Owners of private pools want the floor and walls kept clean without brushing and without electricity in the water. They need a suction pool cleaner: it hangs on the suction hose of the pool's filter pump, wanders over the pool by itself, and sends the dirt to the pool's own filter. The pump is its only source of power.

It has to sink and settle on its foot unaided, work on concrete, tile and vinyl liner without marking them, climb the walls, and free itself from steps and ladders. The hose must not be wound up by its turning. It stays in chlorinated water and full sun all season. An owner with no training must be able to clear a blockage.

The first hose section comes with the cleaner. Further sections, the skimmer adapter and the flow regulator are supplied separately.

| Target or limit | Value |
|---|---|
| Yearly volume | 50,000 |
| Supply from the pump | 76 to 101 L/min, at up to 30 kPa of suction |
| Hose | nominal 38 mm (1 1/2 inch) pool hose, up to 10 m |
| Width across the direction of travel | 500 mm at most |
| Shallowest water | 0.8 m |
| Dry mass with first hose section | 2.2 kg at most |
| Debris to swallow | leaves, grit, stones up to 10 mm |
| Travel | 2 m/min or more |
| Pull on the hose when lifted out | 80 N |
| Hand pressing on top or on an edge | 50 N |
| Knock against wall, step or ladder | 20 N on fixed outer parts, 15 N on any that swing |
| Clearing a blockage | household screwdriver only |
| Factory cost, with first hose section | 20 euros |

## Design

**What the pump gives**

The only energy is a stream of 76 to 101 L/min. It has to move the cleaner, hold it to a wall and carry 10 mm stones.

A turbine with gears and walking feet could do it, but the stones would have to pass its blades, and shafts and gears would run in grit. At 20 euros I want fewer moving pieces. Stopping a moving column of water also gives a push, and needs only a valve.

With one tube, each stop would halt the whole hose: 10 m at 41 mm bore holds 13 kg. With two tubes and a valve that always leaves one open, the hose keeps flowing and only the shut tube's column stops.

**Two tubes, leaning at 48 degrees**

Each tube is 34 mm outside, 30 mm bore and 428 mm long. Its 707 mm² carries the flow at 1.8 to 2.4 m/s. It holds 0.30 kg of water, so a stop gives 0.54 to 0.72 N s along the tube, and a little more with the water at its ends. At 48 degrees, two thirds of that pushes along the floor and three quarters lifts.

The 0.8 m water depth would allow about 210 mm more tube, and half as much kick again. But I estimate that a kick already lifts with 16 N at the lowest flow. Half as much again is 24 N, against a hold of about 28 N, so the tubes stay short.

**Holding on while stones pass**

A rigid skirt would need a 10 mm gap for the stones. Round a 430 mm skirt that is 135 cm² of inlet. A soft disc can lie on the floor and lift over a stone. Its valleys, vents, slits and hub gap let water in through about 26 cm², which gives an estimated 320 Pa at 76 L/min. Over the 166 mm radius inside the valleys that is 28 N. The rigid skirt, with five times the area, would hold with under 2 N.

The disc is moulded TPU, 3 mm thick, with 36 finned petals. Eighteen runners underneath keep suction from drawing the dome shut. Its hub is 4.2 mm thick and runs loose in a 5.2 mm groove between bottom cover and foot pad. The body can therefore turn on the disc without a bearing.

**A valve without a pin**

A TPU wedge rocks 18 degrees between two seats in a V. Each seat has an oval port of about 59 by 29 mm. At 30 kPa the wedge is pressed on with up to 40 N.

A steel pin would need a bore that grit wears. Instead the round apex lies in the bottom of the V, and two cheeks on the baffle plate hold it there with 0.8 mm of play. The cheeks also narrow the open side to about 23 by 22 mm. That is some 500 mm², less than the tube's 707, so the water runs fastest along the open flank and draws the wedge off its seat.

**Turning away, and staying upright**

- **Ring:** a 304 mm polypropylene ring on the upper tube turns the cleaner away from steps.
- **Strap:** an HDPE strap with three rollers closes the hollow under the leaning tubes, where a ladder could lodge.
- **Float:** hinged on the ring, it displaces 147 cm³ and lifts about 1.2 N net. On a 59 mm lever that is 0.07 N m, ample for a loose 5 mm pin, whose friction takes at most 1.2 N × 2.5 mm, or 0.003 N m. It swings 145 degrees, which moves its lift from one side of the foot's axis to the other and changes the heading on a wall.
- **Ballast:** a stainless slug, 40 by 16 mm, sits in the winged nose opposite the tubes and pulls down 1.4 N in water. Foot and nose flood through holes, so no weight is spent on sinking trapped air. That keeps the mass down.

**A swivel for the hose**

A stainless ball bearing of about 46 mm bore would take a large share of the 20 euros, and grit would spoil it. The spigot turns in a plain HDPE bush. Suction presses the spigot's collar on the bush's flange and seals it, and a split ring takes the pull.

The bush locks into the head with two lugs and comes out by hand after a sixth of a turn. At 80 N the lugs' solid parts bear on 42 mm², or 1.9 MPa.

**Making 50,000 a year**

This volume pays for injection moulds.

- **ASA** stands sun and takes solvent cement. It serves for body, cover, baffle, nose, head, head cap, spigot, split ring and ring collar. Walls are mostly about 2.5 mm, and the hollow pieces are cored from their open ends.
- **Polypropylene** doesn't cement, so pad, ring, float, rollers, strap clip and hose weight are screwed, clicked or welded.
- **TPU** (disc, wedge, foot caps) and **HDPE** (bush, strap) are moulded too.
- **Drive tubes** are extruded ASA, sawn to length. Moulding them would need 428 mm cores for a plain pipe.
- **Metal** is stainless 316: a sawn slug, a sawn ring in the hose weight and a headed float pin.
- **Bought:** the corrugated leader hose and ten 3.5 mm tapping screws, nine of them alike. There are no cables.

**Putting it together, and getting back in**

1. Cement the cover under the body, then the tubes, the ring collar, and the head with its cap.
2. Lock in the swivel. Screw on the nose with its ballast.
3. Put the wedge in from below, then the baffle with one screw.
4. Click on the ring with its float, and the strap with its rollers.
5. Fit disc, pad, four screws and their caps. Push on the hose.

The owner reaches the valve by prising out four caps and undoing five screws.

**Check against the brief**

- **Volume:** met for the moulds. 50,000 sets need 300,000 roller halves, one every 48 seconds over 4,000 working hours; so thin a moulding takes about 30.
- **Supply:** to be tested. At 101 L/min I estimate 19 to 22 kPa lost in the cleaner and 8 in the hose, which leaves 3 of the 30 at best and nothing at worst. If the test shows more, the baffle's 26 by 21 mm inlet must be widened.
- **Hose:** the 38 mm fit is met: the spigot tapers from 38 to 37.2 mm. The 10 m hang on the supply test.
- **Width:** met, under 436 mm over the fins, of 500.
- **Water depth:** met. The stiff parts reach about 595 mm, and the hose turns over at about 640, of 800.
- **Mass:** met by estimate, 1.8 kg of 2.2; to be weighed.
- **Sinking upright:** to be tested. The estimate is only 1.5 N net, 26 mm behind the axis. The hose weight slides to trim it.
- **Debris:** to be tested. From the sole inward a 12 mm ball passes, but a stone must first get under the petals and the dome, which suction draws from 13 mm down to about 10. If stones stick there, the dome must be raised.
- **Travel:** to be tested. At 8 mm a kick and 2.6 cycles a second, 2 × 8 × 2.6 × 60 gives 2.5 m/min.
- **Wall climbing:** to be tested, with 28 N of hold against 16 N of lift.
- **80 N pull:** to be tested. The lugs bear it, at 1.9 MPa against HDPE's 25, but the hose cuff's grip isn't known; if it slips, the spigot's 0.6 mm barb must grow.
- **50 N by hand:** to be tested. On the head, with the foot held, it puts 21.6 N m on the cemented foot joint, about 1 MPa at its edge. A wing tip should give about 8 mm.
- **Knocks:** to be tested. Pushed sideways with 20 N, the strap comes to an estimated 22 MPa, against 25 at yield; if it stays bent, it needs more thickness. The hose weight and the head reach further out than the strap, so a plain wall meets them first. The ring's 20 N and the float's 15 N still have to be worked out.
- **Clearing:** met, provided the screws are ordered with a recess that takes a flat blade under 4 mm wide. Such a blade also fits the caps' slots.
- **Steps and ladders, marks on the floor, hose twist, sun and chlorine:** to be tested over a season. UV-stabilised grades of polypropylene, HDPE and TPU have yet to be specified.
- **Cost:** not costed; pieces, moulds and assembly must be priced against the 20 euros before release. Extruded tubes, the pinless valve, the plain bush and like roller halves serve it.

The weakest point is starting: the wedge leaves its upper seat with little torque at low flow. That needs a tank test before the moulds are hardened. Should the wedge stick, the baffle's inlet, whose jet strikes its end, must be re-aimed.

design.py (build123d, millimetres) builds the pieces and their assembly, and ends with product, the parts list, where each made piece names the folder of its shop programs. Its other words: bodies: what moves as one, the first standing still; joins: how the copies of a body hold; joints: a tree, each at 0 in the pose drawn; holds_by: the pair that keeps a setting, or hand, or load; stops: copies that meet at the end of a range; order: each copy with the way it comes from, and how far; show: about six seconds of the product at work; yearly: how many are made in a year; spec: the ratings, loads, sizes and flows of such a product; turn: leaves its place by turning; tools: tool points with their payload. Part 1 of 2:

FILE: design.py
"""Twin-tube suction pool cleaner: a wedge rocks between two seats, and the water hammer in the tubes drives it along."""
import functools
import math

from build123d import *


wall = 2.5
draft, least_draft = 1, 0.6  # degrees, on outer walls; on ribs, seats and bores
play = 0.2  # between mouldings that nest
screw_d, pilot_d, clear_d, boss_d = 3.5, 2.8, 3.9, 7.6  # thread-forming screws

# Drive tubes. s runs along them from the disc's axis, v across them toward the nose.
lean = 48
axis_z = 49
tube_d, tube_wall, tube_pitch = 34, 2, 47
tube_from, tube_to = 95, 523
tube_v = tube_pitch / 2
socket_r = 19.5
socket_bore, socket_mouth, port_r = 17.05, 17.28, 15.5  # tapered sockets for solvent cement

# Disc
disc_r, disc_t = 215, 3
hub_r = 75
dome_z = 13  # underside, at the hub
hub_bore, hub_z1 = 57.7, 17.2  # the bead that runs loose in the foot's groove
dome_knee, dome_r = 141, 100  # it rounds over here, and slopes to the floor
curl_at, curl_r = 187, 32  # the petals lie on the floor here, and curl up
curl_in, curl_out = 12, 42  # degrees
fins, fin_root, fin_mid, fin_top, fin_t, fin_turn = 36, (148, 9.6), (186, 14.8), 23.5, 2.2, 2
valley_at, valley_r, petal_r = 166, 6, 204
pleat_rows = [(151, 8.3, 1.5, 9.3), (178, 2.7, 6.5, 12.1), (191, 2, 4.6, 12.7), (201, 4.9, 1.9, 11.8)]  # radius, foot, half width, ridge
pleat_hollow = [(160, 4.4, 0.6, 5.8), (178, -0.6, 5, 7.4), (190, -0.5, 3, 7.5), (197, 0, 0.9, 4)]  # from below
runners, runner_t, runner_span = 18, 2, (126, 140, 172)  # they stand on the floor, so that suction can't draw the dome and the valleys shut
slits, slit_w, slit_from, slit_turn = 6, 1.2, 134, 35
vent_d, vent_sink = 4.5, 1
vents = [(153, 8), (129, 16), (119, 30), (129, 44), (153, 52)]  # radius, degrees from a slit
flex_w, flex_h = 1.2, 0.3  # shallow grooves in the top face
flex_arc, flex_rays, flex_from = [(143, 5.5), (104, 30), (143, 54.5)], (20, 30, 40), 150

# Foot, under the disc and the nose
cover_z0, cover_z1, cover_r, cover_flange_r, cover_edge = 18, 36, 58, 63, 9
cover_ceiling = cover_z1 - wall
cover_toe = [(-62, 29), (-41, 58), (-22, 58), (-10, 42)]
throat_x0, throat_x1, throat_y = -32, 34, 18.2
cover_rib_x, cover_rib_y = 38.2, 21.2  # under the main body's walls
cover_spar_x = -26  # under the wings
air_holes = [(x, way * y) for x, y in ((-45, 37), (-12, 37), (45, 9)) for way in (-1, 1)]  # the foot floods through these
air_hole_d, air_gap_x = 4, -44  # under the main body, the air leaves by a gap in the ribs
curbs, curb_t, curb_h, end_curb_y, curb_play = [(-52, -46), (-22, -4)], 2.2, 2.5, 12, 0.1
toe_x, heel_x = -59.4, 39  # the main body's ends, between the end curbs
pad_screws = [(x, y) for x in (-22, 22) for y in (-39, 39)]
pad_r, pad_rim_z, neck_r, mouth_r = 66, 12.8, 57, 30.3
channels, channel_w, channel_h = 6, 22, 14  # between the treads; the disc's hub leaves 12.8 of their height
pad_drains, pad_drain_d = [(50, 10), (59, 0)], 3  # radius, degrees from a tread's middle
pad_seat_z, cap_d, cap_h, cap_squeeze, cap_bead = 15, 8, 8, 0.2, 0.25
baffle_z, baffle_x0, baffle_x1, baffle_y = 20.5, -47, 48, 33.6
baffle_end_y, baffle_side_x, baffle_pad = 14, 20, 1
baffle_screw_x, baffle_peg_x, baffle_peg_d = -41, 43, 3.5
inlet_x, inlet_l, inlet_w = 1, 26, 21  # its jet strikes the flapper's end on either seat, so that the flapper starts by itself
cheek_y0, cheek_y1, cheek_x0, cheek_x1, cheek_top, cheek_play = 11, 17.3, -22, -13.5, 80, 0.8
cheek_ribs, cheek_rib_pitch = 3, 12  # they close the way between each cheek and the chamber's wall

# Valve
apex_s, apex_r, apex_play = 84, 5, 0.05
seat_angle, flapper_angle = 21, 12  # half angles
flapper_swing = 2 * (seat_angle - flapper_angle)
flapper_r, flapper_w, flapper_rim = 73, 34, 3
chamber_v, chamber_y0, chamber_y1 = 32.3, 17.4, 18.8
port_end = (15, 19.1, 9.6, 13.5)  # s, v, half height, half width; the flapper laps each port by 2 all round

# Main body
body_top, body_y, body_v = 122, 20.8, 35.3
rib_t = 2.2
ear_rows = [((8, 35.3), 22, 27), ((46, 22), 26, 32), ((89, 4), 29, 32)]  # top line, half width of the top and of the bevel
ear_t = 4.2
ear_lip = [(-17, 35), (-6, 21), (22, 3), (52, -3.5), (74, -4), (88, 1.5)]
ear_lip_y = 31.5
bulkhead_s, bulkhead_y = (-19, 10), 27
gill = [(body_top, -7), (98, -8), (73, -19), (51, -27), (31, -30), (14, -24), (-4, -12)]
gill_y = 23.5
socket_ribs = [((body_top, 35), (36, 23), 21.5), ((body_top, 11), (84, 8), 19)]
ladder_s, ladder_v, ladder_y = (103, 113), 12, 15
bracket_s, bracket_v, bracket_r, bracket_ribs = (92, 106, 120), 26, 24.5, (43, 15.5)
keel = [(11, body_v), (bracket_s[0], 46)]
flank_ribs, flank_rib_z, flank_rib_y = [(-27, 55), (-10, 53)], 40, 24.6  # x and top of each, beside the wings' roots
perch_s, perch_v, perch_y = (34, 66), -54, 9
body_pegs = (42, 57)

# Pegs for the strap, whose slit eyes spring over their barbs
peg_d, peg_barb, peg_hole, eye_slit = 7, 0.6, 7.5, 1.4
spare_eye = 7.6  # a closed eye, which has to stretch over the barb without a slit
body_peg_tip, head_peg_tip = (12, 2), (2.4, 7)  # length, and size across the point

# Winged nose: x, half width, top, fullness
nose_z = 19
nose_rows = [(-113, 4, 22, 0.6), (-112, 9, 28, 0.6), (-110, 14, 34, 0.6), (-106.5, 19, 40.5, 0.6), (-101, 23.5, 46.5, 0.62), (-93, 26.5, 52, 0.66),
             (-83, 28, 56.5, 0.72), (-70, 28.3, 61.5, 0.8), (-54, 28, 67, 0.9), (-35, 28, 73.5, 1), (-12, 28, 81, 1)]
canopy_tip, canopy_z, canopy_l, canopy_y = -103, 43.5, 26, 24.5
wing_root_y, wing_tip_y = 18, 157
wing_gap_x, wing_gap_y = -47, 26.6  # from here back the wings pass the main body
wing_root = [(-75, 18.6), (-68, 39.5), (-49, 50), (-24, 49), (3, 42)]  # leading edge, shoulder, crease, back, trailing edge
wing_tip = [(-32, 31), (-27, 46), (-13, 55), (6, 54), (25, 45)]
wing_rim_w, wing_rim_h, wing_bead_r = 6, 1.3, 1.7
wing_blend = [(20, 2.4), (34, 0)]  # y, and how far the skin swells toward the nose
wing_seam_r, wing_seam_h = 0.9, 0.5
wing_bosses = [(-36, 30.5, 49), (-33, 50.5, 49.5)]  # x, y, top; a spar runs through them
spar_t, spar_knee, spar_end, root_rib_x = 1.6, 58, 130, (-70, -14)
nose_screws = [(x, way * y) for x, y, _ in wing_bosses for way in (-1, 1)]
nose_vent = (4, 1.5)  # lets the air out at the crown
ballast_x, ballast_z, ballast_d, ballast_h = -83, 22, 40, 16  # balances the tubes under water
ballast_ribs = 14

# Head: s, front, front crease (v, y), half width, rear crease (v, y), rear
head_rows = [(509, 56.8, 43, 22.6, 38, -36, 28.5, -51.3), (524, 56.3, 41, 22.7, 37.2, -34.3, 27.7, -50.8), (553, 55.3, 35, 22.2, 35.3, -29, 25.9, -49.7),
             (583, 52.8, 27.5, 20.3, 32.8, -23.7, 23.5, -46.3), (611, 42, 23.4, 19, 30.6, -21.6, 21.6, -37), (627, 29.5, 22.6, 18.8, 29.5, -20.8, 20.8, -29.5)]
head_from, head_seam, head_top = 501, head_rows[0][0], 630
head_neck_s, head_neck_r, head_lip = 619, 31.5, 4
dimple_s, dimple_pitch, dimple_r, dimple_y = 520, 13.5, 3, (37.4, 36.7, 35.8, 34.7, 33.5)
head_perch_s, head_perch_v, head_perch_y = (head_seam + 1, 549), -52.2, 4.5
strap_trim = 13  # the strap's top end may be cut back so far, to its spare eye
head_pegs = (540 - strap_trim, 540)
clip_from, clip_t, clip_lip, clip_lip_l = 518, 1.8, 0.7, 12

# Swivel: a flanged bush locks into the head by a bayonet and takes the thrust both ways, from the spigot's collar and from its split ring
bearing_d, bearing_seat_l, bearing_nose_d = 54.6, 7.5, 50.6
bearing_bore, bearing_l, bearing_flange_d, bearing_flange_t = 46.4, 16, 59, 2.4
sleeve_l = bearing_seat_l + 0.5 + wall  # its last wall's thickness is the ledge that the lugs hook under
bayonet_d, bayonet_w, bayonet_h, bayonet_play, bayonet_turn = 54.2, 22, 3.5, 0.3, 60
tab_l, tab_h, tab_slot = 9, 2.9, 1.1  # the trailing end of each lug is a spring tab
pip_y, pip_h, pip_crest, pip_ramp = bayonet_w / 2 - 2, 0.9, 0.8, 35  # its pip clicks into a notch in the ledge as the lug meets its stop
flutes, flute_r, flute_h = 18, 2, 0.6  # for the fingers that unlock it
journal_d, journal_flat, spigot_collar_d, spigot_collar_t = 46, 0.15, 51.5, 2.5
thrust_cone = 2  # degrees; the draft of the collar's underside, which the flange follows
spigot_d, spigot_tip_d, spigot_bore, spigot_l = 38, 37.2, 32.4, 57  # 38 mm (1 1/2 inch) pool hose spigot
ridge_d, ridge_root_d, ridge_pitch, ridges, spigot_step = 47, 42, 5, 4, 24
retainer_d, retainer_seat_d, retainer_l, retainer_gap, end_play, spigot_end = 50.4, 44, 4.5, 4, 0.4, 3
spigot_barb_z, spigot_barb = 50, 0.6  # bites into the soft cuff
spigot_s = head_top + bearing_flange_t + 0.05

# Leader hose and its weight
hose_d, hose_root_d, hose_pitch, cuff_d, cuff_l, cuff_squeeze = 48, 44, 7, 44, 35, 0.45
hose_bends = [(3000, 2), (94, 25), (370, 26)]  # radius, ribs
hose_turn = 127
hose_s = spigot_s + spigot_step
weight_s, weight_d, weight_l, weight_edge = 649, 68, 53, 4
weight_bore, weight_click = 48.4, 0.7  # it slides along the hose, and a rib clicks from groove to groove
weight_drains, weight_drain_d = 3, 2
weight_rib_z = hose_s + cuff_l + hose_pitch - weight_s
core_d, core_wall, core_l, core_z, core_bead, core_bead_w = 60, 1, 20, wall, 0.5, 6  # it springs oval and snaps in under two short beads

# Ring collar and deflector ring, measured from the upper socket's mouth
collar_r, collar_bore = 20, socket_bore
tray_z0, tray_z1, tray_r, tray_x, tray_back = 9.5, 15.5, 31.5, 5, -30
groove_h, groove_back, keeper_r, keeper_t = 3.2, -9, 23.5, 3.2
window_w, panel_x0, panel_x1 = 26, -19, -2
ring_r, rim_w, rim_h, ring_dish, ring_z, ring_tilt = 150, 4.4, 8.6, 11, 28.5, 4.5
ring_x = -2.5
ring_hub_r, spoke_t, spokes = 30, 4, 3
spoke_edge = [(20, 26), (62, 14), (ring_r, 10)]  # radius, half width
ring_barb, ring_key = 0.7, 8

# Float
float_d, float_l, float_wall = 53, 100, 1.8
weld_shear = 0.3  # interference of the ultrasonic shear joints, which melts in welding
float_gap, float_offset, float_lean, float_swing = 8, 9, 24, 145.4
pivot_at, pivot_h = 143, 19.6
lug_r, lug_l, lug_y0, lug_y1 = 4.8, 26, 6.2, 10
heel_flare, back_flare = 24, 4  # degrees; the heels land on the rim
pin_d, pin_l, pin_hole, eye_hole, pin_head_d, pin_head_t, pin_point = 5, 21, 5.4, 5.2, 7, 1.5, 1
pin_groove_d, pin_groove_w, finger_w, finger_t, eye_t, tongue_h = 4.1, 2.4, 2, 1.8, 3.4, 1.8
pin_groove_z = lug_y1 + 0.4

# Bumper strap: corners (s, v, radius) of its middle line; rollers by leg and distance along it
strap_w, strap_t, strap_edge = 13, 5, 1.2
strap_low, strap_high = perch_v - strap_t / 2, head_perch_v - strap_t / 2
strap_path = [(perch_s[0], strap_low, 0), (91, strap_low, 22), (101, -93, 30), (133, -146, 60), (187, -183, 70), (285, -190, 180),
              (405, -143, 300), (493, strap_high, 40), (549, strap_high, 0)]
paddle_w, paddle_s, paddle_taper = 18, (80, 506), 14  # the ends are broad round the eyes, to bear the strap's twist
rollers = [(2, 21), (3, 30), (4, 42)]
roller_d = 26
roller_wall, roller_bore, roller_play = 2, 13.8, 0.3  # the whole strap passes through


def sin(degrees):
    return math.sin(math.radians(degrees))


def cos(degrees):
    return math.cos(math.radians(degrees))


def tan(degrees):
    return math.tan(math.radians(degrees))


along, across = Vector(cos(lean), 0, sin(lean)), Vector(-sin(lean), 0, cos(lean))
side = Plane((0, 0, axis_z), x_dir=along, z_dir=(0, -1, 0)).location  # X is s, Y is v
upright = Plane((0, 0, axis_z), x_dir=across, z_dir=along).location  # Z is s, X is v
foot_plane = Plane(side.inverse() * Pos(0, 0, cover_z1))
level = Plane(side.inverse() * Plane.XZ.location)  # X and Z of the cleaner, as the main body sees them
nose_seat = Plane(side * Pos(0, body_v + 0.1, 0) * Rot(-90, 0, 0))
dished = Pos(ring_x, 0, ring_z) * Rot(0, ring_tilt, 0)
pivot = (dished * Pos(pivot_at, 0, pivot_h)).position


def taper(length):
    return length * tan(least_draft)


def outline(points, plane=Plane.XY):
    """A closed figure through points (x, y) or (x, y, corner radius)."""
    area = sum(a[0] * b[1] - b[0] * a[1] for a, b in zip(points, [*points[1:], points[0]]))
    with BuildSketch(plane) as figure:
        Polygon([p[:2] for p in points][::1 if area > 0 else -1], align=None)
        for x, y, r in (p for p in points if len(p) > 2):
            fillet(figure.vertices().sort_by_distance((x, y, 0))[0], r)
    return figure.sketch


def section(points):
    """Half the section (radius, z) of a round piece."""
    return outline(points, Plane.XZ)


def mirrored(points):
    """Points on the +y side, followed by their images."""
    return [*points, *[(p[0], -p[1], *p[2:]) for p in reversed(points) if p[1]]]


def oblong(x0, x1, y0, y1, plane=Plane.XY, r=None):
    return outline([(x, y, r) if r else (x, y) for x, y in ((x0, y0), (x1, y0), (x1, y1), (x0, y1))], plane)


def oval(plane, x, y, a, b=None):
    with BuildSketch(plane) as figure:
        with Locations((x, y)):
            Ellipse(a, b) if b else Circle(a)
    return figure.sketch


def band(points, t, z):
    """A rib's outline, t thick along a smooth line through the points."""
    with BuildSketch(Plane.XY.offset(z)) as figure:
        with BuildLine():
            middle = Spline(points, mode=Mode.PRIVATE)
            stations = [k / 12 for k in range(13)]
            flanks = [Spline([middle @ u + (middle % u).cross(Vector(0, 0, way * t / 2)) for u in stations]) for way in (1, -1)]
            for end in (0, 1):
                Line(flanks[0] @ end, flanks[1] @ end)
        make_face()
    return figure.sketch


def rib(points, reach, t=rib_t):
    """A rib that stands out to both sides of the middle plane, with its draft."""
    with BuildPart() as p:
        loft([band(points, t - 2 * taper(abs(z)), z) for z in (-reach, 0, reach)], ruled=True)
    return p.part


def pilot(depth):
    """Cores a hole for a thread-forming screw, upward from each location."""
    Cone((pilot_d + taper(depth)) / 2, (pilot_d - taper(depth)) / 2, depth, align=ON, mode=Mode.SUBTRACT)


def strap_peg(tip, point):
    """A peg along Z, barbed above the strap, and fluted from both sides to keep its walls even."""
    r, grip = peg_d / 2, strap_t + 0.3
    with BuildPart() as p:
        revolve(section([(0, -1), (r, -1), (r, grip), (r + peg_barb, grip), (r + peg_barb, grip + 0.6), (point / 2, grip + tip), (0, grip + tip + point / 20)]), Axis.Z)
        for way in (1, -1):
            extrude(oblong(-rib_t / 2, rib_t / 2, 0, grip + tip / 2, Plane.XZ.offset(way * wall / 2)), way * r, mode=Mode.SUBTRACT)
    return p.part


# ---- Disc

def curl(r, degrees):
    return curl_at + r * sin(degrees), curl_r - r * cos(degrees)


def disc_line(lift, reach=curl_out):
    """The disc's underside from the hub outward, or a line so far above it."""
    start = curl(curl_r - lift, -curl_in)
    knee = (dome_knee, start[1] + (start[0] - dome_knee) * tan(curl_in))
    FilletPolyline((hub_r, dome_z + lift), knee, start, radius=dome_r + lift)
    ThreePointArc(start, curl(curl_r - lift, 0), curl(curl_r - lift, reach))


def pleat(rows, crest):
    with BuildPart() as p:
        loft([outline([(-w, z0), (w, z0), (crest, z1), (-crest, z1)], Plane.YZ.offset(r)) for r, z0, w, z1 in rows], ruled=True)
    return p.part


def make_fin():
    with BuildPart() as p:
        with BuildSketch(Plane.XZ) as blade:
            with BuildLine():
                heel, tip = curl(curl_r - 0.6, 0), (disc_r + 2.6, fin_top)
                ThreePointArc(fin_root, fin_mid, tip)
                RadiusArc(tip, heel, curl_r)
                Polyline(heel, (pleat_rows[1][0], pleat_rows[1][1] - 0.5), (fin_root[0], fin_root[1] - 1.2), fin_root)
            make_face()
            fillet(blade.vertices().sort_by(Axis.X)[-1], 3.2)
        extrude(amount=fin_t, both=True)
        extrude(outline(mirrored([(-1, fin_t / 2 + 0.5), (fin_top + 1, fin_t / 2 - 0.05)]), Plane.ZY), disc_r + 5, both=True, mode=Mode.INTERSECT)
        add(pleat(pleat_rows, 0.6))
    return p.part


def polar(r, degrees):
    return r * cos(degrees), r * sin(degrees)


def dome_top(r):
    """The height of the dome's top face at a radius."""
    with BuildLine() as top:
        disc_line(disc_t)
    return top.line.intersect(Axis((r, 0, 0), (0, 1, 0)))[0].Y


def flex_grooves():
    """The grooves of one sector: an arc round its vents, and three rays to its valleys."""
    with BuildPart() as p:
        with BuildSketch():
            with BuildLine():
                flanks = [ThreePointArc([polar(r + way * flex_w / 2, a) for r, a in flex_arc]) for way in (1, -1)]
                for end in (0, 1):
                    Line(flanks[0] @ end, flanks[1] @ end)
            make_face()
            for degrees in flex_rays:
                with PolarLocations(flex_from, 1, degrees):
                    Rectangle(curl_at - flex_from, flex_w, align=(Align.MIN, Align.CENTER))
        extrude(amount=fin_top)
        with BuildSketch(Plane.XZ):
            with BuildLine():
                disc_line(disc_t - flex_h)
                Polyline((hub_r, dome_z + disc_t - flex_h), (hub_r, fin_top), curl(curl_r - disc_t + flex_h, curl_out))
            make_face()
        revolve(axis=Axis.Z, mode=Mode.INTERSECT)
    return p.part


def make_runner():
    start, heel, end = runner_span
    with BuildPart() as p:
        side_view = [(start, dome_top(start) - 2), (heel, 0), (end - 1, 0), (end + 1, dome_top(end) - 2), (heel + 10, dome_top(heel + 10) - 1.5)]
        extrude(outline(side_view, Plane.XZ), runner_t, both=True)
        extrude(outline(mirrored([(-1, runner_t / 2 - 0.15), (dome_z, runner_t / 2 + 0.15)]), Plane.ZY), disc_r, both=True, mode=Mode.INTERSECT)
    return p.part


def make_disc():
    """The soft seal on the pool's surface: a domed membrane whose petals curl up, each under a pleated fin."""
    pitch, hole = 360 / fins, vent_d / 2
    with BuildPart() as p:
        with BuildSketch(Plane.XZ):
            with BuildLine():
                disc_line(0)
                disc_line(disc_t)
                Line(curl(curl_r, curl_out), curl(curl_r - disc_t, curl_out))
                Polyline((hub_r, dome_z), (hub_bore, dome_z), (hub_bore, hub_z1), (hub_r - 1.2, hub_z1), (hub_r, dome_z + disc_t))
            make_face()
        revolve(axis=Axis.Z)
        with BuildSketch() as petals:
            corners = [(petal_r, -0.45), (petal_r, 0.45), (valley_at, pitch / 2)]
            Polygon([polar(r, k * pitch + a) for k in range(fins) for r, a in corners], align=None)
            fillet([v for v in petals.vertices() if math.hypot(v.X, v.Y) < valley_at + 1], valley_r)
        extrude(amount=fin_top, both=True, mode=Mode.INTERSECT)
        vent = revolve(section([(0, -2 * disc_t), (hole, -2 * disc_t), (hole, -vent_sink), (hole + 1.6, 1.2), (0, 1.2)]), Axis.Z, mode=Mode.PRIVATE)
        for cuts in (flex_grooves().solids(), [Pos(*polar(r, a), dome_top(r)) * Rot(0, 0, a + 90) * vent for r, a in vents]):
            with PolarLocations(0, slits, slit_turn):
                add(cuts, mode=Mode.SUBTRACT)
        fin, hollow, runner = make_fin(), pleat(pleat_hollow, 0.4), make_runner()
        with PolarLocations(0, fins):
            add(fin)
            add(hollow, mode=Mode.SUBTRACT)
        with PolarLocations(0, runners, slit_turn + pitch):
            add(runner)
        with BuildSketch():
            with PolarLocations(slit_from, slits, slit_turn):
                Rectangle(disc_r - slit_from, slit_w, align=(Align.MIN, Align.CENTER))
                Circle(slit_w * 1.3)
        extrude(amount=fin_top, both=True, mode=Mode.SUBTRACT)
    return p.part


# ---- Foot

def cover_form(inset):
    """The bottom cover's dome and the toe that carries the body's front and the wings, set in from the outside."""
    top, low = cover_z1 - inset, cover_z0 - (inset > 0)
    with BuildPart() as p:
        revolve(section([(0, low), (cover_r - inset, low), (cover_r - inset - 0.5, top, cover_edge - inset), (0, top)]), Axis.Z)
        with BuildSketch(Plane.XY.offset(low)):
            add(outline(mirrored(cover_toe)))
            if inset:
                offset(amount=-inset, kind=Kind.INTERSECTION)
        extrude(amount=top - low, taper=draft)
    return p.part


def make_bottom_cover():
    """Joins the leaning body to the level foot; its flange is the top of the disc's groove."""
    with BuildPart() as p:
        add(cover_form(0))
        revolve(section([(0, cover_z0), (cover_flange_r, cover_z0), (cover_flange_r - 0.05, cover_z0 + wall, 0.6), (0, cover_z0 + wall)]), Axis.Z)
        add(cover_form(wall), mode=Mode.SUBTRACT)
        with BuildPart():
            ribs = Plane.XY.offset(baffle_z + wall + 0.3)
            for y in (cover_rib_y, -cover_rib_y):
                extrude(oblong(-cover_flange_r, cover_flange_r, y - rib_t / 2, y + rib_t / 2, ribs), cover_z1 - baffle_z, taper=-least_draft)
            extrude(oblong(cover_rib_x - rib_t / 2, cover_rib_x + rib_t / 2, -cover_rib_y, cover_rib_y, ribs), cover_z1 - baffle_z, taper=-least_draft)
            for way in (1, -1):
                extrude(oblong(cover_spar_x - rib_t / 2, cover_spar_x + rib_t / 2, way * cover_rib_y, way * cover_flange_r, ribs), cover_z1 - baffle_z, taper=-least_draft)
            extrude(oblong(air_gap_x - air_hole_d / 2, air_gap_x + air_hole_d / 2, -cover_r, cover_r, ribs), cover_z1 - baffle_z, taper=draft, mode=Mode.SUBTRACT)
            add(cover_form(wall / 2), mode=Mode.INTERSECT)
        for spots, low in ((pad_screws, cover_z0), ([(baffle_screw_x, 0)], baffle_z + wall)):
            with Locations([(x, y, low) for x, y in spots]):
                Cone(boss_d / 2 - 0.3, boss_d / 2, cover_ceiling + 0.5 - low, align=ON)
                pilot(cover_ceiling - low)
        with Locations((baffle_peg_x, 0, baffle_z)):
            Cone(baffle_peg_d / 2 - 0.1, baffle_peg_d / 2 + 0.1, cover_ceiling + 0.5 - baffle_z, align=ON)
        # curbs on all four sides locate the main body while its cement sets
        deck = Plane.XY.offset(cover_z1)
        for x0, x1 in curbs:
            for way in (1, -1):
                extrude(oblong(x0, x1, way * (body_y + play), way * (body_y + play + curb_t), deck), curb_h)
        for x, way in ((toe_x, -1), (heel_x, 1)):
            curb = [(0, 0), (0, curb_h - 0.8), (0.6, curb_h), (curb_t - 0.3, curb_h), (curb_t - 0.2, 0)]
            extrude(outline([(x + way * (curb_play + dx), cover_z1 + dz) for dx, dz in curb], Plane.XZ), end_curb_y, both=True)
        extrude(oblong(throat_x0, throat_x1, -throat_y, throat_y, Plane.XY.offset(cover_ceiling), 1.8), wall, mode=Mode.SUBTRACT)
        with Locations([(x, y, cover_ceiling) for x, y in nose_screws]):
            Cylinder(clear_d / 2, wall, align=ON, mode=Mode.SUBTRACT)
        with Locations([(x, y, cover_ceiling) for x, y in air_holes]):
            Cylinder(air_hole_d / 2, wall, align=ON, mode=Mode.SUBTRACT)
    return p.part


def pad_channels(grow):
    """The channels that lead water and dirt through the sole to the mouth, grown by so much."""
    half = channel_w / 2 + grow
    with BuildPart() as p:
        channel = extrude(outline(mirrored([(-1, half + 0.8), (channel_h + grow, half, 1 + grow)]), Plane.ZY.offset(mouth_r - 5)), pad_r, mode=Mode.PRIVATE)
        with PolarLocations(0, channels, 180 / channels):
            add(channel)
    return p.part


def make_foot_pad():
    """The wearing sole: six broad, hollow treads round the mouth. Its neck and the treads' rims are the rest of the disc's groove."""
    lip, knee = cover_r - wall - 0.3, pad_rim_z - 4
    with BuildPart() as p:
        revolve(section([(mouth_r + 1.5, 0, 1.5), (pad_r - 3, 0, 4), (pad_r - 0.1, knee), (pad_r, pad_rim_z), (neck_r + 0.08, pad_rim_z), (neck_r, cover_z0), (lip, cover_z0),
                         (lip - 0.4, baffle_z), (mouth_r, baffle_z)]), Axis.Z)
        with BuildPart(mode=Mode.SUBTRACT):
            revolve(section([(mouth_r + 3.8, wall, 0.8), (lip - 2, wall, 0.8), (lip - 1.8, baffle_z), (mouth_r + 2.1, baffle_z)]), Axis.Z)
            revolve(section([(neck_r + 0.25, wall), (pad_r - 4.8, wall), (pad_r - 2.6, knee + 0.4), (pad_r - 2.5, pad_rim_z), (neck_r + 0.08, pad_rim_z)]), Axis.Z)
            add(pad_channels(wall), mode=Mode.SUBTRACT)
        add(pad_channels(0), mode=Mode.SUBTRACT)
        with PolarLocations(0, channels):
            with Locations([polar(*drain) for drain in pad_drains]):
                Cylinder(pad_drain_d / 2, wall, align=ON, mode=Mode.SUBTRACT)
        with Locations([(x, y, 0) for x, y in pad_screws]):
            Cone(cap_d / 2 + 2.3, cap_d / 2 + 1.9, cover_z0, align=ON)
            Cone(cap_d / 2, cap_d / 2 - taper(cap_h), cap_h, align=ON, mode=Mode.SUBTRACT)
            with Locations((0, 0, cap_h)):
                Cone(cap_d / 2 - 0.35, cap_d / 2 - 0.45, pad_seat_z - cap_h, align=ON, mode=Mode.SUBTRACT)
            Cylinder(clear_d / 2, cover_z0, align=ON, mode=Mode.SUBTRACT)
    return p.part


def make_foot_cap():
    """A soft plug with a bead; a blade in its slot prises it out."""
    r, crest = cap_d / 2 + cap_squeeze, cap_h - 2
    with BuildPart() as p:
        revolve(section([(0, 0), (r, 0, 0.6), (r, crest - 1.2), (r + cap_bead, crest - 0.6), (r + cap_bead, crest + 0.6), (r - 0.7, cap_h - 0.3), (r - 1.6, cap_h - 0.3),
                         (r - 1.8, wall, 0.5), (0, wall)]), Axis.Z)
        Box(cap_d / 2, 1, wall / 2 - 0.1, align=ON, mode=Mode.SUBTRACT)
    return p.part


def make_baffle_plate():
    top, apex = baffle_z + wall, (side * Pos(apex_s, 0)).position
    with BuildPart() as p:
        # two arched cheeks keep the flapper's apex in its V, and narrow the open gap to less than a tube's bore, so that the water draws the flapper off its seat
        extrude(outline([(cheek_x0, top), (throat_x1 - 1.5, top), (throat_x1 - 2.5, cheek_top), (cheek_x1, cheek_top)], Plane.XZ), cheek_y1, both=True)
        extrude(oval(Plane.XZ, apex.X, apex.Z, flapper_r + cheek_play), cheek_y1, both=True, mode=Mode.SUBTRACT)
        extrude(outline(mirrored([(top, cheek_y1), (cheek_top + 4, cheek_y1 - 0.55)]), Plane.ZY), baffle_x1, both=True, mode=Mode.INTERSECT)
        extrude(oblong(throat_x0 - 2.2, throat_x1 + 2.2, -throat_y - 1.2, throat_y + 1.2, Plane.XY.offset(top), 2), cover_ceiling - top, taper=draft / 2)
        ribs = [cheek_x1 + k * cheek_rib_pitch for k in range(cheek_ribs)]
        bays = list(zip([throat_x0, *[x + wall for x in ribs]], [*ribs, throat_x1]))
        cores = [(throat_x0, throat_x1, -cheek_y0, cheek_y0), *[(*bay, *ys) for bay in bays for ys in ((cheek_y0 + wall, cheek_y1 + play), (-cheek_y1 - play, -cheek_y0 - wall))]]
        for x0, x1, y0, y1 in cores:
            loft([oblong(x0 - grow, x1 + grow, y0 - grow, y1 + grow, Plane.XY.offset(z)) for z, grow in ((top, -0.2), (cheek_top + 4, 0.35))], mode=Mode.SUBTRACT)
        # the plate covers the pad's whole mouth
        plate = mirrored([(baffle_x0, baffle_end_y, 6), (-baffle_side_x, baffle_y, 8), (baffle_side_x, baffle_y, 8), (baffle_x1, baffle_end_y, 6)])
        extrude(outline(plate, Plane.XY.offset(baffle_z)), wall)
        extrude(oval(Plane.XY.offset(baffle_z), baffle_screw_x, 0, boss_d / 2), -baffle_pad)
        extrude(oblong(inlet_x - inlet_l / 2, inlet_x + inlet_l / 2, -inlet_w / 2, inlet_w / 2, Plane.XY.offset(baffle_z), 8), wall, mode=Mode.SUBTRACT)
        for x, d in ((baffle_screw_x, clear_d), (baffle_peg_x, baffle_peg_d + play)):
            with Locations((x, 0, baffle_z - baffle_pad)):
                Cylinder(d / 2, wall + baffle_pad, align=ON, mode=Mode.SUBTRACT)
    return p.part


# ---- Valve

def flapper_figure(inset):
    r = apex_r - inset
    with BuildSketch() as figure:
        tip = r / sin(flapper_angle)
        add(outline([(tip, 0, r), *[(-flapper_r - 5, way * (tip + flapper_r + 5) * tan(flapper_angle)) for way in (1, -1)]]))
        Circle(flapper_r - inset, mode=Mode.INTERSECT)
        fillet(figure.vertices().sort_by(Axis.X)[:2], 1)
    return figure.sketch


def make_flapper():
    """A wedge that rocks on its round apex, pinless; each flank shuts one tube."""
    with BuildPart() as p:
        extrude(flapper_figure(0), flapper_w / 2, taper=0.55)
        extrude(Pos(0, 0, flapper_w / 2) * flapper_figure(flapper_rim), (flapper_w - flapper_rim) / 2, dir=(0, 0, -1), taper=draft, mode=Mode.SUBTRACT)
        fillet(p.faces().filter_by(Plane.XY).sort_by(Axis.Z)[1].edges(), 0.6)
        mirror(about=Plane.XY)
    return p.part


def vee(r, v0, v1, plane=Plane.XY):
    """The valve's V with an apex of radius r, its walls running on from v0 to v1."""
    tip = apex_s + r / sin(seat_angle)
    knee = tip - v0 / tan(seat_angle)
    return outline([(tip, 0, r), (knee, v0), (-60, v1), (-60, -v1 - 8), (knee - 8 / tan(seat_angle), -v0 - 8)], plane)


def chamber():
    with BuildPart() as p:
        extrude(vee(apex_r + apex_play, chamber_v, chamber_v + 0.8), chamber_y1 + 1, both=True)
        extrude(outline(mirrored([(-61, chamber_y1), (apex_s + 6, chamber_y0)]), Plane.XZ), 60, both=True, mode=Mode.INTERSECT)
    return p.part


def water_way(way):
    """A tube's socket, and the bore that narrows from it to the seat."""
    s, v, high, wide = port_end
    with BuildPart() as p:
        loft([oval(Plane.YZ.offset(s), way * v, 0, high, wide), oval(Plane.YZ.offset(tube_from), way * tube_v, 0, port_r - 0.01, port_r)])
        revolve(outline([(tube_from, way * tube_v), (tube_from, way * tube_v + socket_bore), (body_top - 0.6, way * tube_v + socket_mouth), (body_top, way * tube_v + socket_mouth + 0.5),
                         (body_top, way * tube_v)]), Axis((0, way * tube_v, 0), (1, 0, 0)))
    return p.part


def body_form():
    """The main body before its water ways are cored."""
    s, v, high, wide = port_end
    with BuildPart() as p:
        extrude(vee(apex_r + 2.8, body_v, body_v), body_y, both=True, taper=0.55)
        for way in (1, -1):
            loft([oval(Plane.YZ.offset(s), way * v, 0, high + 3.3, wide + 3.4), oval(Plane.YZ.offset(tube_from - 3), way * tube_v, 0, socket_r - 0.61, socket_r - 0.6)])
            revolve(outline([(tube_from - 5, way * tube_v), (tube_from - 5, way * tube_v + socket_r - 1.2), (tube_from - 2, way * tube_v + socket_r), (body_top, way * tube_v + socket_r),
                             (body_top, way * tube_v)]), Axis((0, way * tube_v, 0), (1, 0, 0)))
        extrude(oblong(apex_s, body_top, -tube_v, tube_v), wall / 2, both=True)
        for s in ladder_s:
            add(rib([(s, -ladder_v), (s, ladder_v)], ladder_y, 1.8))
        for start, end, reach in socket_ribs:
            add(rib([start, end], reach))
        # ears and gills
        (s0, v0), (s1, v1) = ear_rows[0][0], ear_rows[-1][0]
        loft([outline(mirrored([(0, 0), (-0.5, flat), (-ear_t + 0.8, edge), (-ear_t + 0.4, edge), (-ear_t, 0)]), Plane((*at, 0), x_dir=(v0 - v1, s1 - s0, 0), z_dir=(s1 - s0, v1 - v0, 0)))
              for at, flat, edge in ear_rows])
        add(rib(ear_lip, ear_lip_y, wall))
        add(rib(gill, gill_y))
        add(rib([(s, body_v - wall / 2 - 0.1) for s in bulkhead_s], bulkhead_y, wall))
        extrude(outline([*keel, (keel[1][0], tube_v), (keel[0][0], tube_v)]), rib_t / 2, both=True)
        for x, top in flank_ribs:
            extrude(oblong(x - rib_t / 2, x + rib_t / 2, flank_rib_z, top, level), flank_rib_y, both=True, taper=least_draft)
        # a square toe and heel, which drop between the cover's end curbs
        extrude(oblong(toe_x, heel_x, cover_z1 - 1, cover_z1 + curb_h + 0.5, level), body_y, both=True, taper=0.55)
        split(bisect_by=foot_plane, keep=Keep.TOP)
        split(bisect_by=Plane.YZ.offset(body_top), keep=Keep.BOTTOM)
        # ribbed bracket on the upper socket
        with BuildPart():
            for s in bracket_s:
                add(rib([(s, 34.5), (s, 60)], bracket_r))
            extrude(oval(Plane.YZ, bracket_v, 0, bracket_r), body_top, mode=Mode.INTERSECT)
        add(rib([(bracket_s[0], bracket_ribs[0]), (bracket_s[-1], bracket_ribs[0])], bracket_ribs[1], 2))
        extrude(oblong(bracket_s[0], bracket_s[-1], tube_v, bracket_v + bracket_r - 3), 1.1, both=True)
        # perch for the strap's lower end
        add(rib([(s, perch_v + wall / 2) for s in perch_s], perch_y, wall))
        for s in (perch_s[0] + 2, perch_s[1] - 2):
            add(rib([(s, perch_v + 1), (s, -tube_v)], perch_y - 1))
        extrude(oblong(perch_s[0] + 2, perch_s[1] - 2, perch_v + 1, -tube_v), 1.1, both=True)
        peg = strap_peg(*body_peg_tip)
        with Locations([Pos(s, perch_v) * Rot(90, 0, 0) for s in body_pegs]):
            add(peg)
    return p.part


def make_main_body():
    with BuildPart() as p:
        add(body_form())
        for core in (chamber(), water_way(1), water_way(-1)):
            add(core, mode=Mode.SUBTRACT)
    return p.part


def make_drive_tube():
    with BuildPart() as p:
        Cylinder(tube_d / 2, tube_to - tube_from, align=ON)
        Cylinder(tube_d / 2 - tube_wall, tube_to - tube_from, align=ON, mode=Mode.SUBTRACT)
    return p.part


# ---- Winged nose

def nose_arch(x, half, top, full):
    """The nose's outline across X: an arch that leans in from below its rim. Fullness 0.55 is an ellipse, 1 nearly square."""
    low = nose_z - 3
    with BuildSketch(Plane.YZ.offset(x)) as figure:
        with BuildLine():
            for y in (half, -half):
                Bezier((y, low), (0.97 * y, low + full * (top - low)), (full * y, top), (0, top))
            Line((half, low), (-half, low))
        make_face()
    return figure.sketch


@functools.cache
def nose_form(inset):
    """The nose as a solid, set in from its skin; it runs on below the rim."""
    rows = []
    for k, (x, half, top, full) in enumerate(nose_rows):
        before, after = nose_rows[max(k - 1, 0)], nose_rows[min(k + 1, len(nose_rows) - 1)]
        slope = math.degrees(math.atan2(after[2] - before[2], after[0] - before[0]))
        rows.append((x + inset * sin(slope), half - inset * cos(slope), top - inset * cos(slope), full))
    with BuildPart() as p:
        loft([nose_arch(*row) for row in rows])
    return p.part


def wing_line(y, inset):
    """The five points of a wing's section at y, set in from its top skin."""
    share = (abs(y) - wing_root_y) / (wing_tip_y - wing_root_y)
    points = [Vector(*a) + (Vector(*b) - Vector(*a)) * share for a, b in zip(wing_root, wing_tip)]
    inward = [(1, 0), (0.8, -0.6), (0.12, -1), (-0.15, -1), (0, -1)]
    return [point + Vector(*way) * inset for point, way in zip(points, inward)]


def wing_section(y, outer=0.0, inner=wall):
    with BuildSketch(Plane.XZ.offset(-y)) as figure:
        with BuildLine():
            lines = [wing_line(y, inset) for inset in (outer, inner)]
            for line in lines:
                ThreePointArc(line[:3])
                ThreePointArc(line[2:])
            for end in (0, -1):
                Line(lines[0][end], lines[1][end])
        make_face()
    return figure.sketch


def under_wing(reach, land):
    """All that lies under the middle of a wing's skin, with a land before and behind it."""
    with BuildPart() as p:
        for y in (wing_root_y, reach):
            line = wing_line(y, wall / 2)
            lip, tail = line[0] + Vector(0, 0.3), wing_line(y, wall / 2 - 0.3)[-1]
            with BuildSketch(Plane.XZ.offset(-y)):
                with BuildLine():
                    ThreePointArc(lip, *line[1:3])
                    ThreePointArc(*line[2:4], tail)
                    Polyline(tail, tail + Vector(8, 0), (tail.X + 12, 0), (lip.X - land - 0.5, 0), lip - Vector(land, 0), lip)
                make_face()
        loft()
    return p.part


def make_wing():
    rim_y = wing_tip_y - wing_rim_w
    with BuildPart() as p:
        loft([wing_section(y, -swell) for y, swell in (*wing_blend, (rim_y, 0))], ruled=True)
        loft([wing_section(y, -wing_rim_h) for y in (rim_y, wing_tip_y)])
        loft([oval(Plane.XZ.offset(-y), *tuple(wing_line(y, wall / 2 - 0.3)[-1])[:2], wing_bead_r) for y in (wing_root_y, wing_tip_y - 1)])
        loft([oval(Plane.XZ.offset(-y), *tuple(wing_line(y, wing_seam_r - wing_seam_h)[2])[:2], wing_seam_r) for y in (wing_gap_y + 3, rim_y + 1)])
        # a root rib and a spar stand on the bottom cover, and take the wing's load to its two screws
        with BuildPart():
            deck = Plane.XY.offset(cover_z1)
            extrude(oblong(*root_rib_x, wing_gap_y - 3, wing_gap_y + rib_t, deck), nose_z, taper=-least_draft)
            (x0, y0, _), (x1, y1, _) = wing_bosses
            span = Plane((x0, y0, 0), x_dir=(x1 - x0, y1 - y0, 0), z_dir=(0, 0, 1))
            extrude(oblong(wing_gap_y - y0 + 1, spar_end - y0, -spar_t / 2, spar_t / 2, span.offset(cover_z1)), nose_z, taper=-least_draft)
            extrude(outline([(spar_knee, cover_z1), (spar_end, wing_tip[2][1] - wall), (spar_end, cover_z1)], Plane.YZ), wing_tip_y, both=True, mode=Mode.SUBTRACT)
            add(under_wing(wing_tip_y, 0.5), mode=Mode.INTERSECT)
        extrude(oblong(wing_gap_x, wing_tip[-1][0], 0, wing_gap_y, Plane.XY.offset(cover_z1)), nose_z, taper=least_draft, mode=Mode.SUBTRACT)
    return p.part


def crown_vent():
    with BuildPart() as p:
        extrude(oblong(-nose_vent[0] / 2, nose_vent[0] / 2, 0, nose_vent[1], Plane(side * Pos(0, body_v) * Rot(0, 90, 0))), nose_z, both=True)
    return p.part


def make_winged_nose():
    with BuildPart() as p:
        add(nose_form(0))
        split(bisect_by=Plane.XY.offset(nose_z), keep=Keep.TOP)
        # it lies on the main body's front
        with BuildPart(mode=Mode.SUBTRACT):
            extrude(oblong(wing_root[0][0] + 5, 0, -40, 40), 100)
            split(bisect_by=nose_seat, keep=Keep.BOTTOM)
        # the step under the canopy's tip
        with BuildSketch(Plane.XY.offset(canopy_z)):
            with Locations((canopy_tip, 0)):
                Rectangle(canopy_l, 3 * canopy_y)
                Ellipse(canopy_l, canopy_y, align=(Align.MIN, Align.CENTER), mode=Mode.SUBTRACT)
        extrude(amount=20, mode=Mode.SUBTRACT)
        wing, hollow = make_wing(), under_wing(wing_gap_y + 10, 0.5)
        add([hollow, hollow.mirror(Plane.XZ)], mode=Mode.SUBTRACT)
        add([wing, wing.mirror(Plane.XZ)])
        add(nose_form(wall), mode=Mode.SUBTRACT)
        add(crown_vent(), mode=Mode.SUBTRACT)
        for x, y, top in wing_bosses:
            with Locations((x, y, cover_z1), (x, -y, cover_z1)):
                Cone(boss_d / 2 - 0.3, boss_d / 2, top - cover_z1, align=ON)
                pilot(top - cover_z1 - 1)
        with BuildPart():
            seat = Plane((ballast_x, 0, ballast_z + ballast_h))
            for x, y in ((ballast_ribs, 0.6), (0.6, ballast_ribs)):
                extrude(oblong(-x, x, -y, y, seat), ballast_z, taper=-least_draft)
            with Locations(seat):
                Cone(boss_d / 2 - 0.3, boss_d / 2, ballast_z, align=ON)
                pilot(ballast_h - 1)
            add(nose_form(wall / 2), mode=Mode.INTERSECT)
    return p.part


def make_ballast():
    """With it and the hose weight, the flooded cleaner weighs 1.5 N, 26 behind its axis and well within the foot pad."""
    with BuildPart() as p:
        Cylinder(ballast_d / 2, ballast_h, align=ON)
        Cylinder(clear_d / 2, ballast_h, align=ON, mode=Mode.SUBTRACT)
    return p.part


# ---- Head and swivel

def head_section(row, inset=0.0, s=None):
    """Four arcs: a hump over each tube, and the two flanks. Set in, they meet in mitres, so that the wall stays even at the creases."""
    _, front, v0, y0, half, v1, y1, rear = row
    points = [Vector(*point) for point in mirrored([(front, 0), (v0, y0), (0, half), (v1, y1), (rear, 0)])]
    centres = [Edge.make_three_point_arc(points[k - 1], points[k], points[k + 1]).arc_center for k in range(0, 8, 2)]
    for k, point in enumerate(points):
        a, b = ((point - centres[arc // 2 % 4]).normalized() for arc in (k, k + 1))
        points[k] = point - (a + b) * inset / (1 + a.dot(b))
    with BuildSketch(Plane.YZ.offset(row[0] if s is None else s)) as figure:
        with BuildLine():
            for k in range(0, 8, 2):
                ThreePointArc(points[k - 1], points[k], points[k + 1])
        make_face()
    return figure.sketch


@functools.cache
def head_form(inset):
    with BuildPart() as p:
        loft([head_section(row, inset) for row in head_rows])
    return p.part


def pip_figure(z):
    """A pip, or its notch, with a ramp to either side."""
    flanks = mirrored([(z + pip_h, pip_crest / 2), (z, pip_crest / 2 + pip_h / tan(pip_ramp))])
    return outline([(pip_y + y, height) for height, y in flanks], Plane.YZ)


def bayonet_ledge():
    """The ledge in the head's neck, with two gaps for the lugs; under it are the notches and the stops."""
    bore, r, half = bearing_nose_d / 2 + play, bearing_d / 2 + 1.5, bayonet_w / 2 + play
    with BuildPart() as p:
        Cylinder(r, wall, align=ON)
        with PolarLocations(0, 2):
            add(extrude(pip_figure(-0.1), r, mode=Mode.PRIVATE), mode=Mode.SUBTRACT)
            add(extrude(oblong(0, bore - 0.5, -half - 2, -half), -bayonet_h + 1, mode=Mode.PRIVATE))
        Cylinder(bore, 3 * bayonet_h, mode=Mode.SUBTRACT)
        Box(3 * r, 2 * half + 0.6, 3 * wall, rotation=(0, 0, bayonet_turn), mode=Mode.SUBTRACT)
    return p.part


def make_head():
    """Leads both tubes into the swivel, and carries the strap's top end."""
    shoulder, sleeve, inner = head_rows[-1][0], bearing_d / 2 + play, head_top - sleeve_l
    with BuildPart() as p:
        add(head_form(0))
        revolve(outline([(head_neck_s, 0), (head_neck_s, head_neck_r - 2), (head_neck_s + 1, head_neck_r), (head_top, head_neck_r - 1, 1.5), (head_top, 0)]), Axis.X)
        add(rib([(s, head_perch_v + 1.9) for s in head_perch_s], head_perch_y, 3.8))
        add(head_form(wall), mode=Mode.SUBTRACT)
        # the seat of the bearing
        revolve(outline([(inner, 0), (inner, sleeve + 1.7), (shoulder + 0.5, sleeve + 1.9), (shoulder + 0.5, 0)]), Axis.X)
        revolve(outline([(inner, 0), (inner, sleeve), (head_top - 0.5, sleeve + taper(sleeve_l)), (head_top, sleeve + 0.6), (head_top, 0)]), Axis.X, mode=Mode.SUBTRACT)
        add(bayonet_ledge().moved(Plane.YZ.offset(inner).location))
        with Locations([(dimple_s + k * dimple_pitch, 2, way * (y + dimple_r - 0.8)) for k, y in enumerate(dimple_y) for way in (1, -1)]):
            Sphere(dimple_r, rotation=(90, 0, 0), mode=Mode.SUBTRACT)
        peg = strap_peg(*head_peg_tip)
        with Locations([Pos(s, head_perch_v) * Rot(90, 0, 0) for s in head_pegs]):
            add(peg)
    return p.part


def make_head_cap():
    row, floor = head_rows[0], head_from + wall
    with BuildPart() as p:
        loft([head_section(row, inset, s) for s, inset in ((head_from, 2), (head_from + 2, -0.25), (head_seam - 1, -0.4), (head_seam, 0.3))], ruled=True)
        loft([head_section(row, inset, s) for s, inset in ((head_seam, wall + play), (head_seam + head_lip, wall + play + 0.35))])
        loft([head_section(row, inset, s) for s, inset in ((floor, wall + 2), (head_seam + head_lip, wall + 1.85))], mode=Mode.SUBTRACT)
        for v in (tube_v, -tube_v):
            axis = Axis((0, v, 0), (1, 0, 0))
            revolve(outline([(floor, v), (floor, v + socket_r + 0.8), (head_seam + head_lip, v + socket_r + 0.3), (tube_to + 2, v + socket_r - 0.3), (tube_to + 2, v)]), axis)
            revolve(outline([(head_from, v), (head_from, v + socket_mouth + 0.5), (head_from + 0.6, v + socket_mouth), (tube_to, v + socket_bore), (tube_to, v + port_r),
                             (tube_to + 2, v + port_r), (tube_to + 2, v)]), axis, mode=Mode.SUBTRACT)
    return p.part


lug_top = -sleeve_l - bayonet_play


def tab_slots():
    """The U-shaped slots that free the spring tabs; the bush's inner end stays a closed ring."""
    tip, root, low, high = bayonet_w / 2, bayonet_w / 2 - tab_l, lug_top - tab_h, lug_top + pip_h + tab_slot
    inside = math.sqrt((journal_d / 2) ** 2 - (tip + 2 * tab_slot) ** 2)
    slot = [(root, lug_top), (tip, lug_top), (tip, low), (root, low, 0.5), (root, low - tab_slot, 0.5), (tip + tab_slot, low - tab_slot, 0.5), (tip + tab_slot, high, 0.5), (root, high, 0.5)]
    with BuildPart() as p:
        blade = extrude(Pos(inside, 0, 0) * (outline(slot, Plane.YZ) - pip_figure(lug_top)), bearing_flange_d / 2 - inside, taper=-least_draft, mode=Mode.PRIVATE)
        with PolarLocations(0, 2):
            add(blade)
    return p.part


bearing_bore_line = [(bearing_bore / 2 + 0.02, bearing_flange_t - 0.5), (bearing_bore / 2 - taper(bearing_l), -bearing_l)]


def make_swivel_bearing():
    """A sixth of a turn by hand frees it, and it brings the spigot out with it, to be rinsed or renewed."""
    bore, r, nose, flange = bearing_bore / 2, bearing_d / 2, bearing_nose_d / 2, bearing_flange_d / 2
    face = [(x, bearing_flange_t + (x - journal_d / 2) * tan(thrust_cone)) for x in (flange - 0.05, bore + 0.5)]
    with BuildPart() as p:
        revolve(section([(nose - 0.1, -bearing_l), (nose, -bearing_seat_l - 0.2), (r, -bearing_seat_l), (r, 0),
                         (flange, (flange - r) * tan(thrust_cone)), *face, *bearing_bore_line]), Axis.Z)
        with BuildPart():
            lug = extrude(oblong(-bayonet_w / 2, bayonet_w / 2, -bearing_l, lug_top, Plane.YZ) + pip_figure(lug_top), flange, dir=(1, 0, 0), mode=Mode.PRIVATE)
            with PolarLocations(0, 2):
                add(lug)
            revolve(section([(nose - 1, lug_top - bayonet_h - 1), (bayonet_d / 2, lug_top - bayonet_h + 1), (bayonet_d / 2, lug_top + wall), (nose - 1, lug_top + wall)]), Axis.Z, mode=Mode.INTERSECT)
        add(tab_slots(), mode=Mode.SUBTRACT)
        with PolarLocations(flange + flute_r - flute_h, flutes):
            Cylinder(flute_r, 2 * bearing_flange_t, align=ON, mode=Mode.SUBTRACT)
    return p.part


retainer_z = -(bearing_flange_t + bearing_l + end_play + retainer_l)
spigot_in = spigot_end - retainer_z
journal_bore = retainer_seat_d - 4.4


def make_hose_spigot():
    r, collar, seat, root, tip = journal_d / 2, spigot_collar_d / 2, retainer_seat_d / 2, ridge_root_d / 2, spigot_tip_d / 2
    end, groove_top, bore = r - taper(spigot_in), retainer_z + retainer_l + 0.1, journal_bore / 2
    crests = [spigot_collar_t + ridge_pitch * (k + 0.8) for k in range(ridges)]
    with BuildPart() as p:
        # the split ring rides up the end's cone and drops into a groove
        journal = [(bore, -spigot_in), (seat - 0.5, -spigot_in), (end, retainer_z - 0.8), (end, retainer_z - 0.04), (seat, retainer_z), (seat, groove_top), (end + 0.04, groove_top + 0.04), (r, 0)]
        ridged = [point for z in crests for point in ((root, z - 1.4), (ridge_d / 2, z - 0.5), (ridge_d / 2, z + 0.5), (root, z + 1.4))]
        nozzle = [(spigot_d / 2, spigot_step), (tip + 0.1, spigot_barb_z - 0.1), (tip + 0.1 + spigot_barb, spigot_barb_z), (tip, spigot_l - 1), (tip - 0.7, spigot_l)]
        revolve(section([*journal, (collar, (collar - r) * tan(thrust_cone)), (collar, spigot_collar_t - 0.6), (root, spigot_collar_t + 0.5), *ridged, (root, spigot_step - 0.5), *nozzle,
                         (spigot_bore / 2 - 0.1, spigot_l), (spigot_bore / 2 + 0.25, spigot_step - 1), (root - 3, spigot_step - 6), (root - 2.8, spigot_collar_t + 1), (bore - 0.3, 0)]), Axis.Z)
        # two flats sink the parting line below the journal
        for way in (1, -1):
            extrude(outline([(way * (r - journal_flat), 0), (way * (end - journal_flat), -spigot_in), (way * collar, -spigot_in), (way * collar, 0)], Plane.XZ), r, both=True, mode=Mode.SUBTRACT)
    return p.part


def make_spigot_retainer():
    """A split ring; two thumbs spread it."""
    bore = retainer_seat_d / 2
    with BuildPart() as p:
        revolve(section([(bore, 0), (retainer_d / 2 - 0.1, 0), (retainer_d / 2, retainer_l), (bore + 0.5, retainer_l), (bore + taper(retainer_l), retainer_l - 0.5)]), Axis.Z)
        extrude(oblong(-retainer_d, 0, -retainer_gap / 2, retainer_gap / 2), retainer_l, taper=draft, mode=Mode.SUBTRACT)
    return p.part


def bend(radius, run):
    """The step from one section of the hose to another, so far on along a bend."""
    return Pos(radius, 0, 0) * Rot(0, math.degrees(run / radius), 0) * Pos(-radius, 0, 0)


far_cuff_l = spigot_l - spigot_step + 8

far_cuff = math.prod((bend(radius, ribs * hose_pitch) for radius, ribs in hose_bends), start=Pos(0, 0, cuff_l))


def make_leader_hose():
    root, rise, bore, start = hose_root_d / 2, (hose_d - hose_root_d) / 2, hose_root_d / 2 - 1.5, Pos(0, 0, cuff_l)
    with BuildPart() as p:
        # the soft cuff is drawn at its free size; a bead at its mouth steadies the weight
        revolve(section([(spigot_d / 2 - cuff_squeeze, 0), (hose_d / 2, 0, 1.5), (hose_d / 2, 4), (cuff_d / 2, 6), (root, cuff_l), (bore, cuff_l),
                         (spigot_tip_d / 2 - cuff_squeeze, spigot_l - spigot_step)]), Axis.Z)
        for radius, ribs in hose_bends:
            planes = [Plane(bend(radius, k * hose_pitch / 8)) for k in range(9)]
            with BuildPart(mode=Mode.PRIVATE) as wave:
                loft([oval(plane, 0, 0, root + rise * sin(22.5 * k) ** 2) for k, plane in enumerate(planes)])
                loft([oval(plane, 0, 0, bore) for plane in planes[::8]], mode=Mode.SUBTRACT)
            with Locations([start * bend(radius, k * hose_pitch) for k in range(ribs)]):
                add(wave.part, clean=False)
            start *= bend(radius, ribs * hose_pitch)
        male = section([(bore, 0), (root, 0), (root, 8), (spigot_d / 2, 8), (spigot_tip_d / 2, far_cuff_l), (spigot_bore / 2 + 0.5, far_cuff_l), (spigot_bore / 2 + 0.8, 6)])
        revolve(male.moved(far_cuff), Axis.Z.located(far_cuff), clean=False)
    return p.part


def make_weight_core():
    with BuildPart() as p:
        Cylinder(core_d / 2, core_l, align=ON)
        Cylinder(core_d / 2 - core_wall, core_l, align=ON, mode=Mode.SUBTRACT)
    return p.part


def make_hose_weight():
    r, bore, core, rib_r, top = weight_d / 2, weight_bore / 2, core_d / 2 + 0.05, hose_d / 2 - weight_click, core_z + core_l
    with BuildPart() as p:
        skin = [(bore + taper(weight_l), 0, 1), (r - taper(weight_l), 0, weight_edge), (r, weight_l, weight_edge - 1), (core + 0.5, weight_l)]
        pocket = [(core + taper(core_l), top), (core, core_z)]
        rib = [(bore, weight_rib_z + 2.9), (rib_r, weight_rib_z + 1.9), (rib_r, weight_rib_z - 1.9), (bore, weight_rib_z - 2.9)]
        revolve(section([*skin, *pocket, (bore + 2 + taper(weight_l), core_z), (bore + 2, weight_l), (bore, weight_l), *rib]), Axis.Z)
        with BuildPart():
            revolve(section([(core + 0.5, top + 5), (core - core_bead, top + 1), pocket[0], (core + 0.5, top)]), Axis.Z)
            Box(core_bead_w, weight_d, weight_l, align=ON, mode=Mode.INTERSECT)
        with PolarLocations(core - core_wall - weight_drain_d / 2 - 0.1, weight_drains, 60):
            Cylinder(weight_drain_d / 2, wall, align=ON, mode=Mode.SUBTRACT)
    return p.part


# ---- Deflector ring and float

def horseshoe(r, centre, back, z):
    with BuildSketch(Plane.XY.offset(z)) as figure:
        with BuildLine():
            ThreePointArc((centre, -r), (centre + r, 0), (centre, r))
            Polyline((centre, r), (back, r), (back, -r), (centre, -r))
        make_face()
    return figure.sketch


def window(z):
    """The opening between the collar and the front of the hub."""
    with BuildSketch(Plane.XY.offset(z)) as figure:
        with Locations((tray_x, 0)):
            Circle(ring_hub_r - 3.2)
        Circle(keeper_r + 0.3, mode=Mode.SUBTRACT)
        Rectangle(2 * tray_r + 10, window_w, align=(Align.MIN, Align.CENTER), mode=Mode.INTERSECT)
    return figure.sketch


def keyway():
    """The notch in the collar's front, in which a tongue of the ring keeps it from turning."""
    with BuildPart() as p:
        extrude(oblong(collar_bore - 1, keeper_r + 1, -ring_key / 2 - play, ring_key / 2 + play, Plane.XY.offset(tray_z1)), groove_h + keeper_t + 1, taper=-draft)
    return p.part


def make_ring_collar():
    """Sits on the upper tube, with a U-shaped groove into which the deflector ring clicks."""
    top, under = tray_z1 + groove_h + keeper_t, tray_z1 - wall
    with BuildPart() as p:
        loft([horseshoe(tray_r - grow, tray_x, tray_back + grow, z) for z, grow in ((tray_z0, 0.15), (tray_z1, 0))])
        loft([horseshoe(tray_r - wall - grow, tray_x, tray_back - 1, z) for z, grow in ((tray_z0, 0), (under, 0.1))], mode=Mode.SUBTRACT)
        Cone(collar_r - 0.3, collar_r, under, align=ON)
        for way in (1, -1):
            loft([oblong(panel_x0 - grow, panel_x1 + grow, way * (collar_r - 2.4 - grow), way * (collar_r + 0.2 + grow), Plane.XY.offset(z)) for z, grow in ((0, 0), (under, 0.2))])
            # a rib beside the window carries the tray's front
            extrude(oblong(0, tray_x + tray_r - 4.5, way * (window_w / 2 + 0.3), way * (window_w / 2 + 2.1), Plane.XY.offset(under)), tray_z0 - under, taper=draft)
        extrude(horseshoe(collar_r, 0, groove_back, tray_z1), groove_h, taper=draft)
        extrude(horseshoe(keeper_r, 0, groove_back + 0.1, tray_z1 + groove_h), keeper_t, taper=2 * draft)
        with Locations((0, 0, tray_z1)):
            Cone(collar_r - 0.3, collar_r - 0.45, top - tray_z1, align=ON)
        extrude(window(under), wall, mode=Mode.SUBTRACT)
        add(keyway(), mode=Mode.SUBTRACT)
        Cone(collar_bore + 0.22, collar_bore, top, align=ON, mode=Mode.SUBTRACT)
        with Locations((-tube_pitch, 0, 0)):
            Cylinder(tube_d / 2 + play, top, align=ON, mode=Mode.SUBTRACT)
    return p.part


def dish(low, high, reach=ring_r):
    """The cone on which the spokes lie, between two heights over its middle."""
    line = [(0, 0), (ring_hub_r + 12, 0), (ring_r - rim_w / 2, ring_dish), (reach, ring_dish)]
    with BuildPart() as p:
        revolve(section([*[(r, z + low) for r, z in line], *[(r, z + high) for r, z in reversed(line)]]), Axis.Z)
    return p.part.moved(dished)


def make_deflector_ring():
    """Turns the cleaner away from steps; its rim and front spoke are the float's two stops."""
    low, web = tray_z1 + 0.05, tray_z1 + groove_h - 0.25
    slot = collar_r + play
    with BuildPart() as p:
        with BuildSketch():
            with BuildSketch(mode=Mode.PRIVATE) as spoke:
                with BuildLine():
                    flanks = [Spline([(r, way * w) for r, w in spoke_edge], tangents=[(1, -0.6 * way), (1, 0)]) for way in (1, -1)]
                    for end in (0, 1):
                        Line(flanks[0] @ end, flanks[1] @ end)
                make_face()
            with PolarLocations(0, spokes):
                add(spoke.sketch)
        extrude(amount=80)
        add(dish(-spoke_t / 2, spoke_t / 2), mode=Mode.INTERSECT)
        with BuildPart():
            loft([horseshoe(ring_hub_r - grow, tray_x, tray_back + grow, z) for z, grow in ((low, 0.3), (low + 20, 0))])
            add(dish(-30, spoke_t / 2 + 0.3), mode=Mode.INTERSECT)
        loft([horseshoe(ring_hub_r - 3 + grow, tray_x, tray_back - 20, z) for z, grow in ((web, 0), (web + 22, 0.35))], mode=Mode.SUBTRACT)
        # the slot clicks round the collar: its barbs hook behind the groove's corners
        extrude(horseshoe(slot, 0, groove_back - 0.3, 0), 40, mode=Mode.SUBTRACT)
        extrude(outline(mirrored([(groove_back, collar_r - ring_barb), (groove_back - 1.8, collar_r - ring_barb), (groove_back - 10, slot + 2), (tray_back - 20, slot + 4)])), 40, mode=Mode.SUBTRACT)
        extrude(window(0), 40, mode=Mode.SUBTRACT)
        extrude(oblong(collar_bore + 0.6, slot + 1, -ring_key / 2, ring_key / 2, Plane.XY.offset(low)), web - low)
        rim = oval(Plane.XZ, ring_r, ring_dish, rim_w / 2, rim_h / 2)
        revolve(rim.moved(dished), Axis.Z.located(dished))
        # two eyes for the float's pin
        x, z, foot = pivot.X, pivot.Z, pivot.Z - pivot_h + ring_dish
        eye = [(x - lug_r - 3, foot), (x + lug_r + 0.6, foot), (x + lug_r, z + lug_r, lug_r - 0.2), (x - lug_r, z + lug_r, lug_r - 0.2)]
        for way in (1, -1):
            extrude(outline(eye, Plane.XZ.offset(way * (lug_y0 - 0.35 - eye_t / 2))), eye_t / 2, both=True)
        extrude(oval(Plane.XZ, pivot.X, pivot.Z, eye_hole / 2), lug_y1, both=True, mode=Mode.SUBTRACT)
        # between them, a finger that springs into the pin's groove
        face = x - pin_groove_d / 2
        extrude(oblong(face - finger_t, face + 0.08, -finger_w / 2, finger_w / 2, Plane.XY.offset(foot)), z + 1.5 - foot, taper=least_draft)
    return p.part


def egg(inset, way):
    """A quarter ellipse: the section of half the float, from its seam up (1) or down (-1)."""
    with BuildSketch(Plane.XZ) as figure:
        Ellipse(float_d / 2 - inset, float_l / 2 - inset)
        Rectangle(float_d, float_l, align=(Align.MIN, Align.MIN if way > 0 else Align.MAX), mode=Mode.INTERSECT)
    return figure.sketch


def make_float_top():
    r = float_d / 2
    with BuildPart() as p:
        revolve(egg(0, 1), Axis.Z)
        revolve(section([(0, 0), (r + 0.5, 0), (r + 0.4, 1.6), (r - 0.3, 2.6), (0, 2.6)]), Axis.Z)
        revolve(egg(float_wall, 1), Axis.Z, mode=Mode.SUBTRACT)
        revolve(section([(0, 0), (r - float_wall / 2 + 0.05, 0), (r - float_wall / 2 - 0.05, tongue_h + 0.1), (0, tongue_h + 0.1)]), Axis.Z, mode=Mode.SUBTRACT)
    return p.part
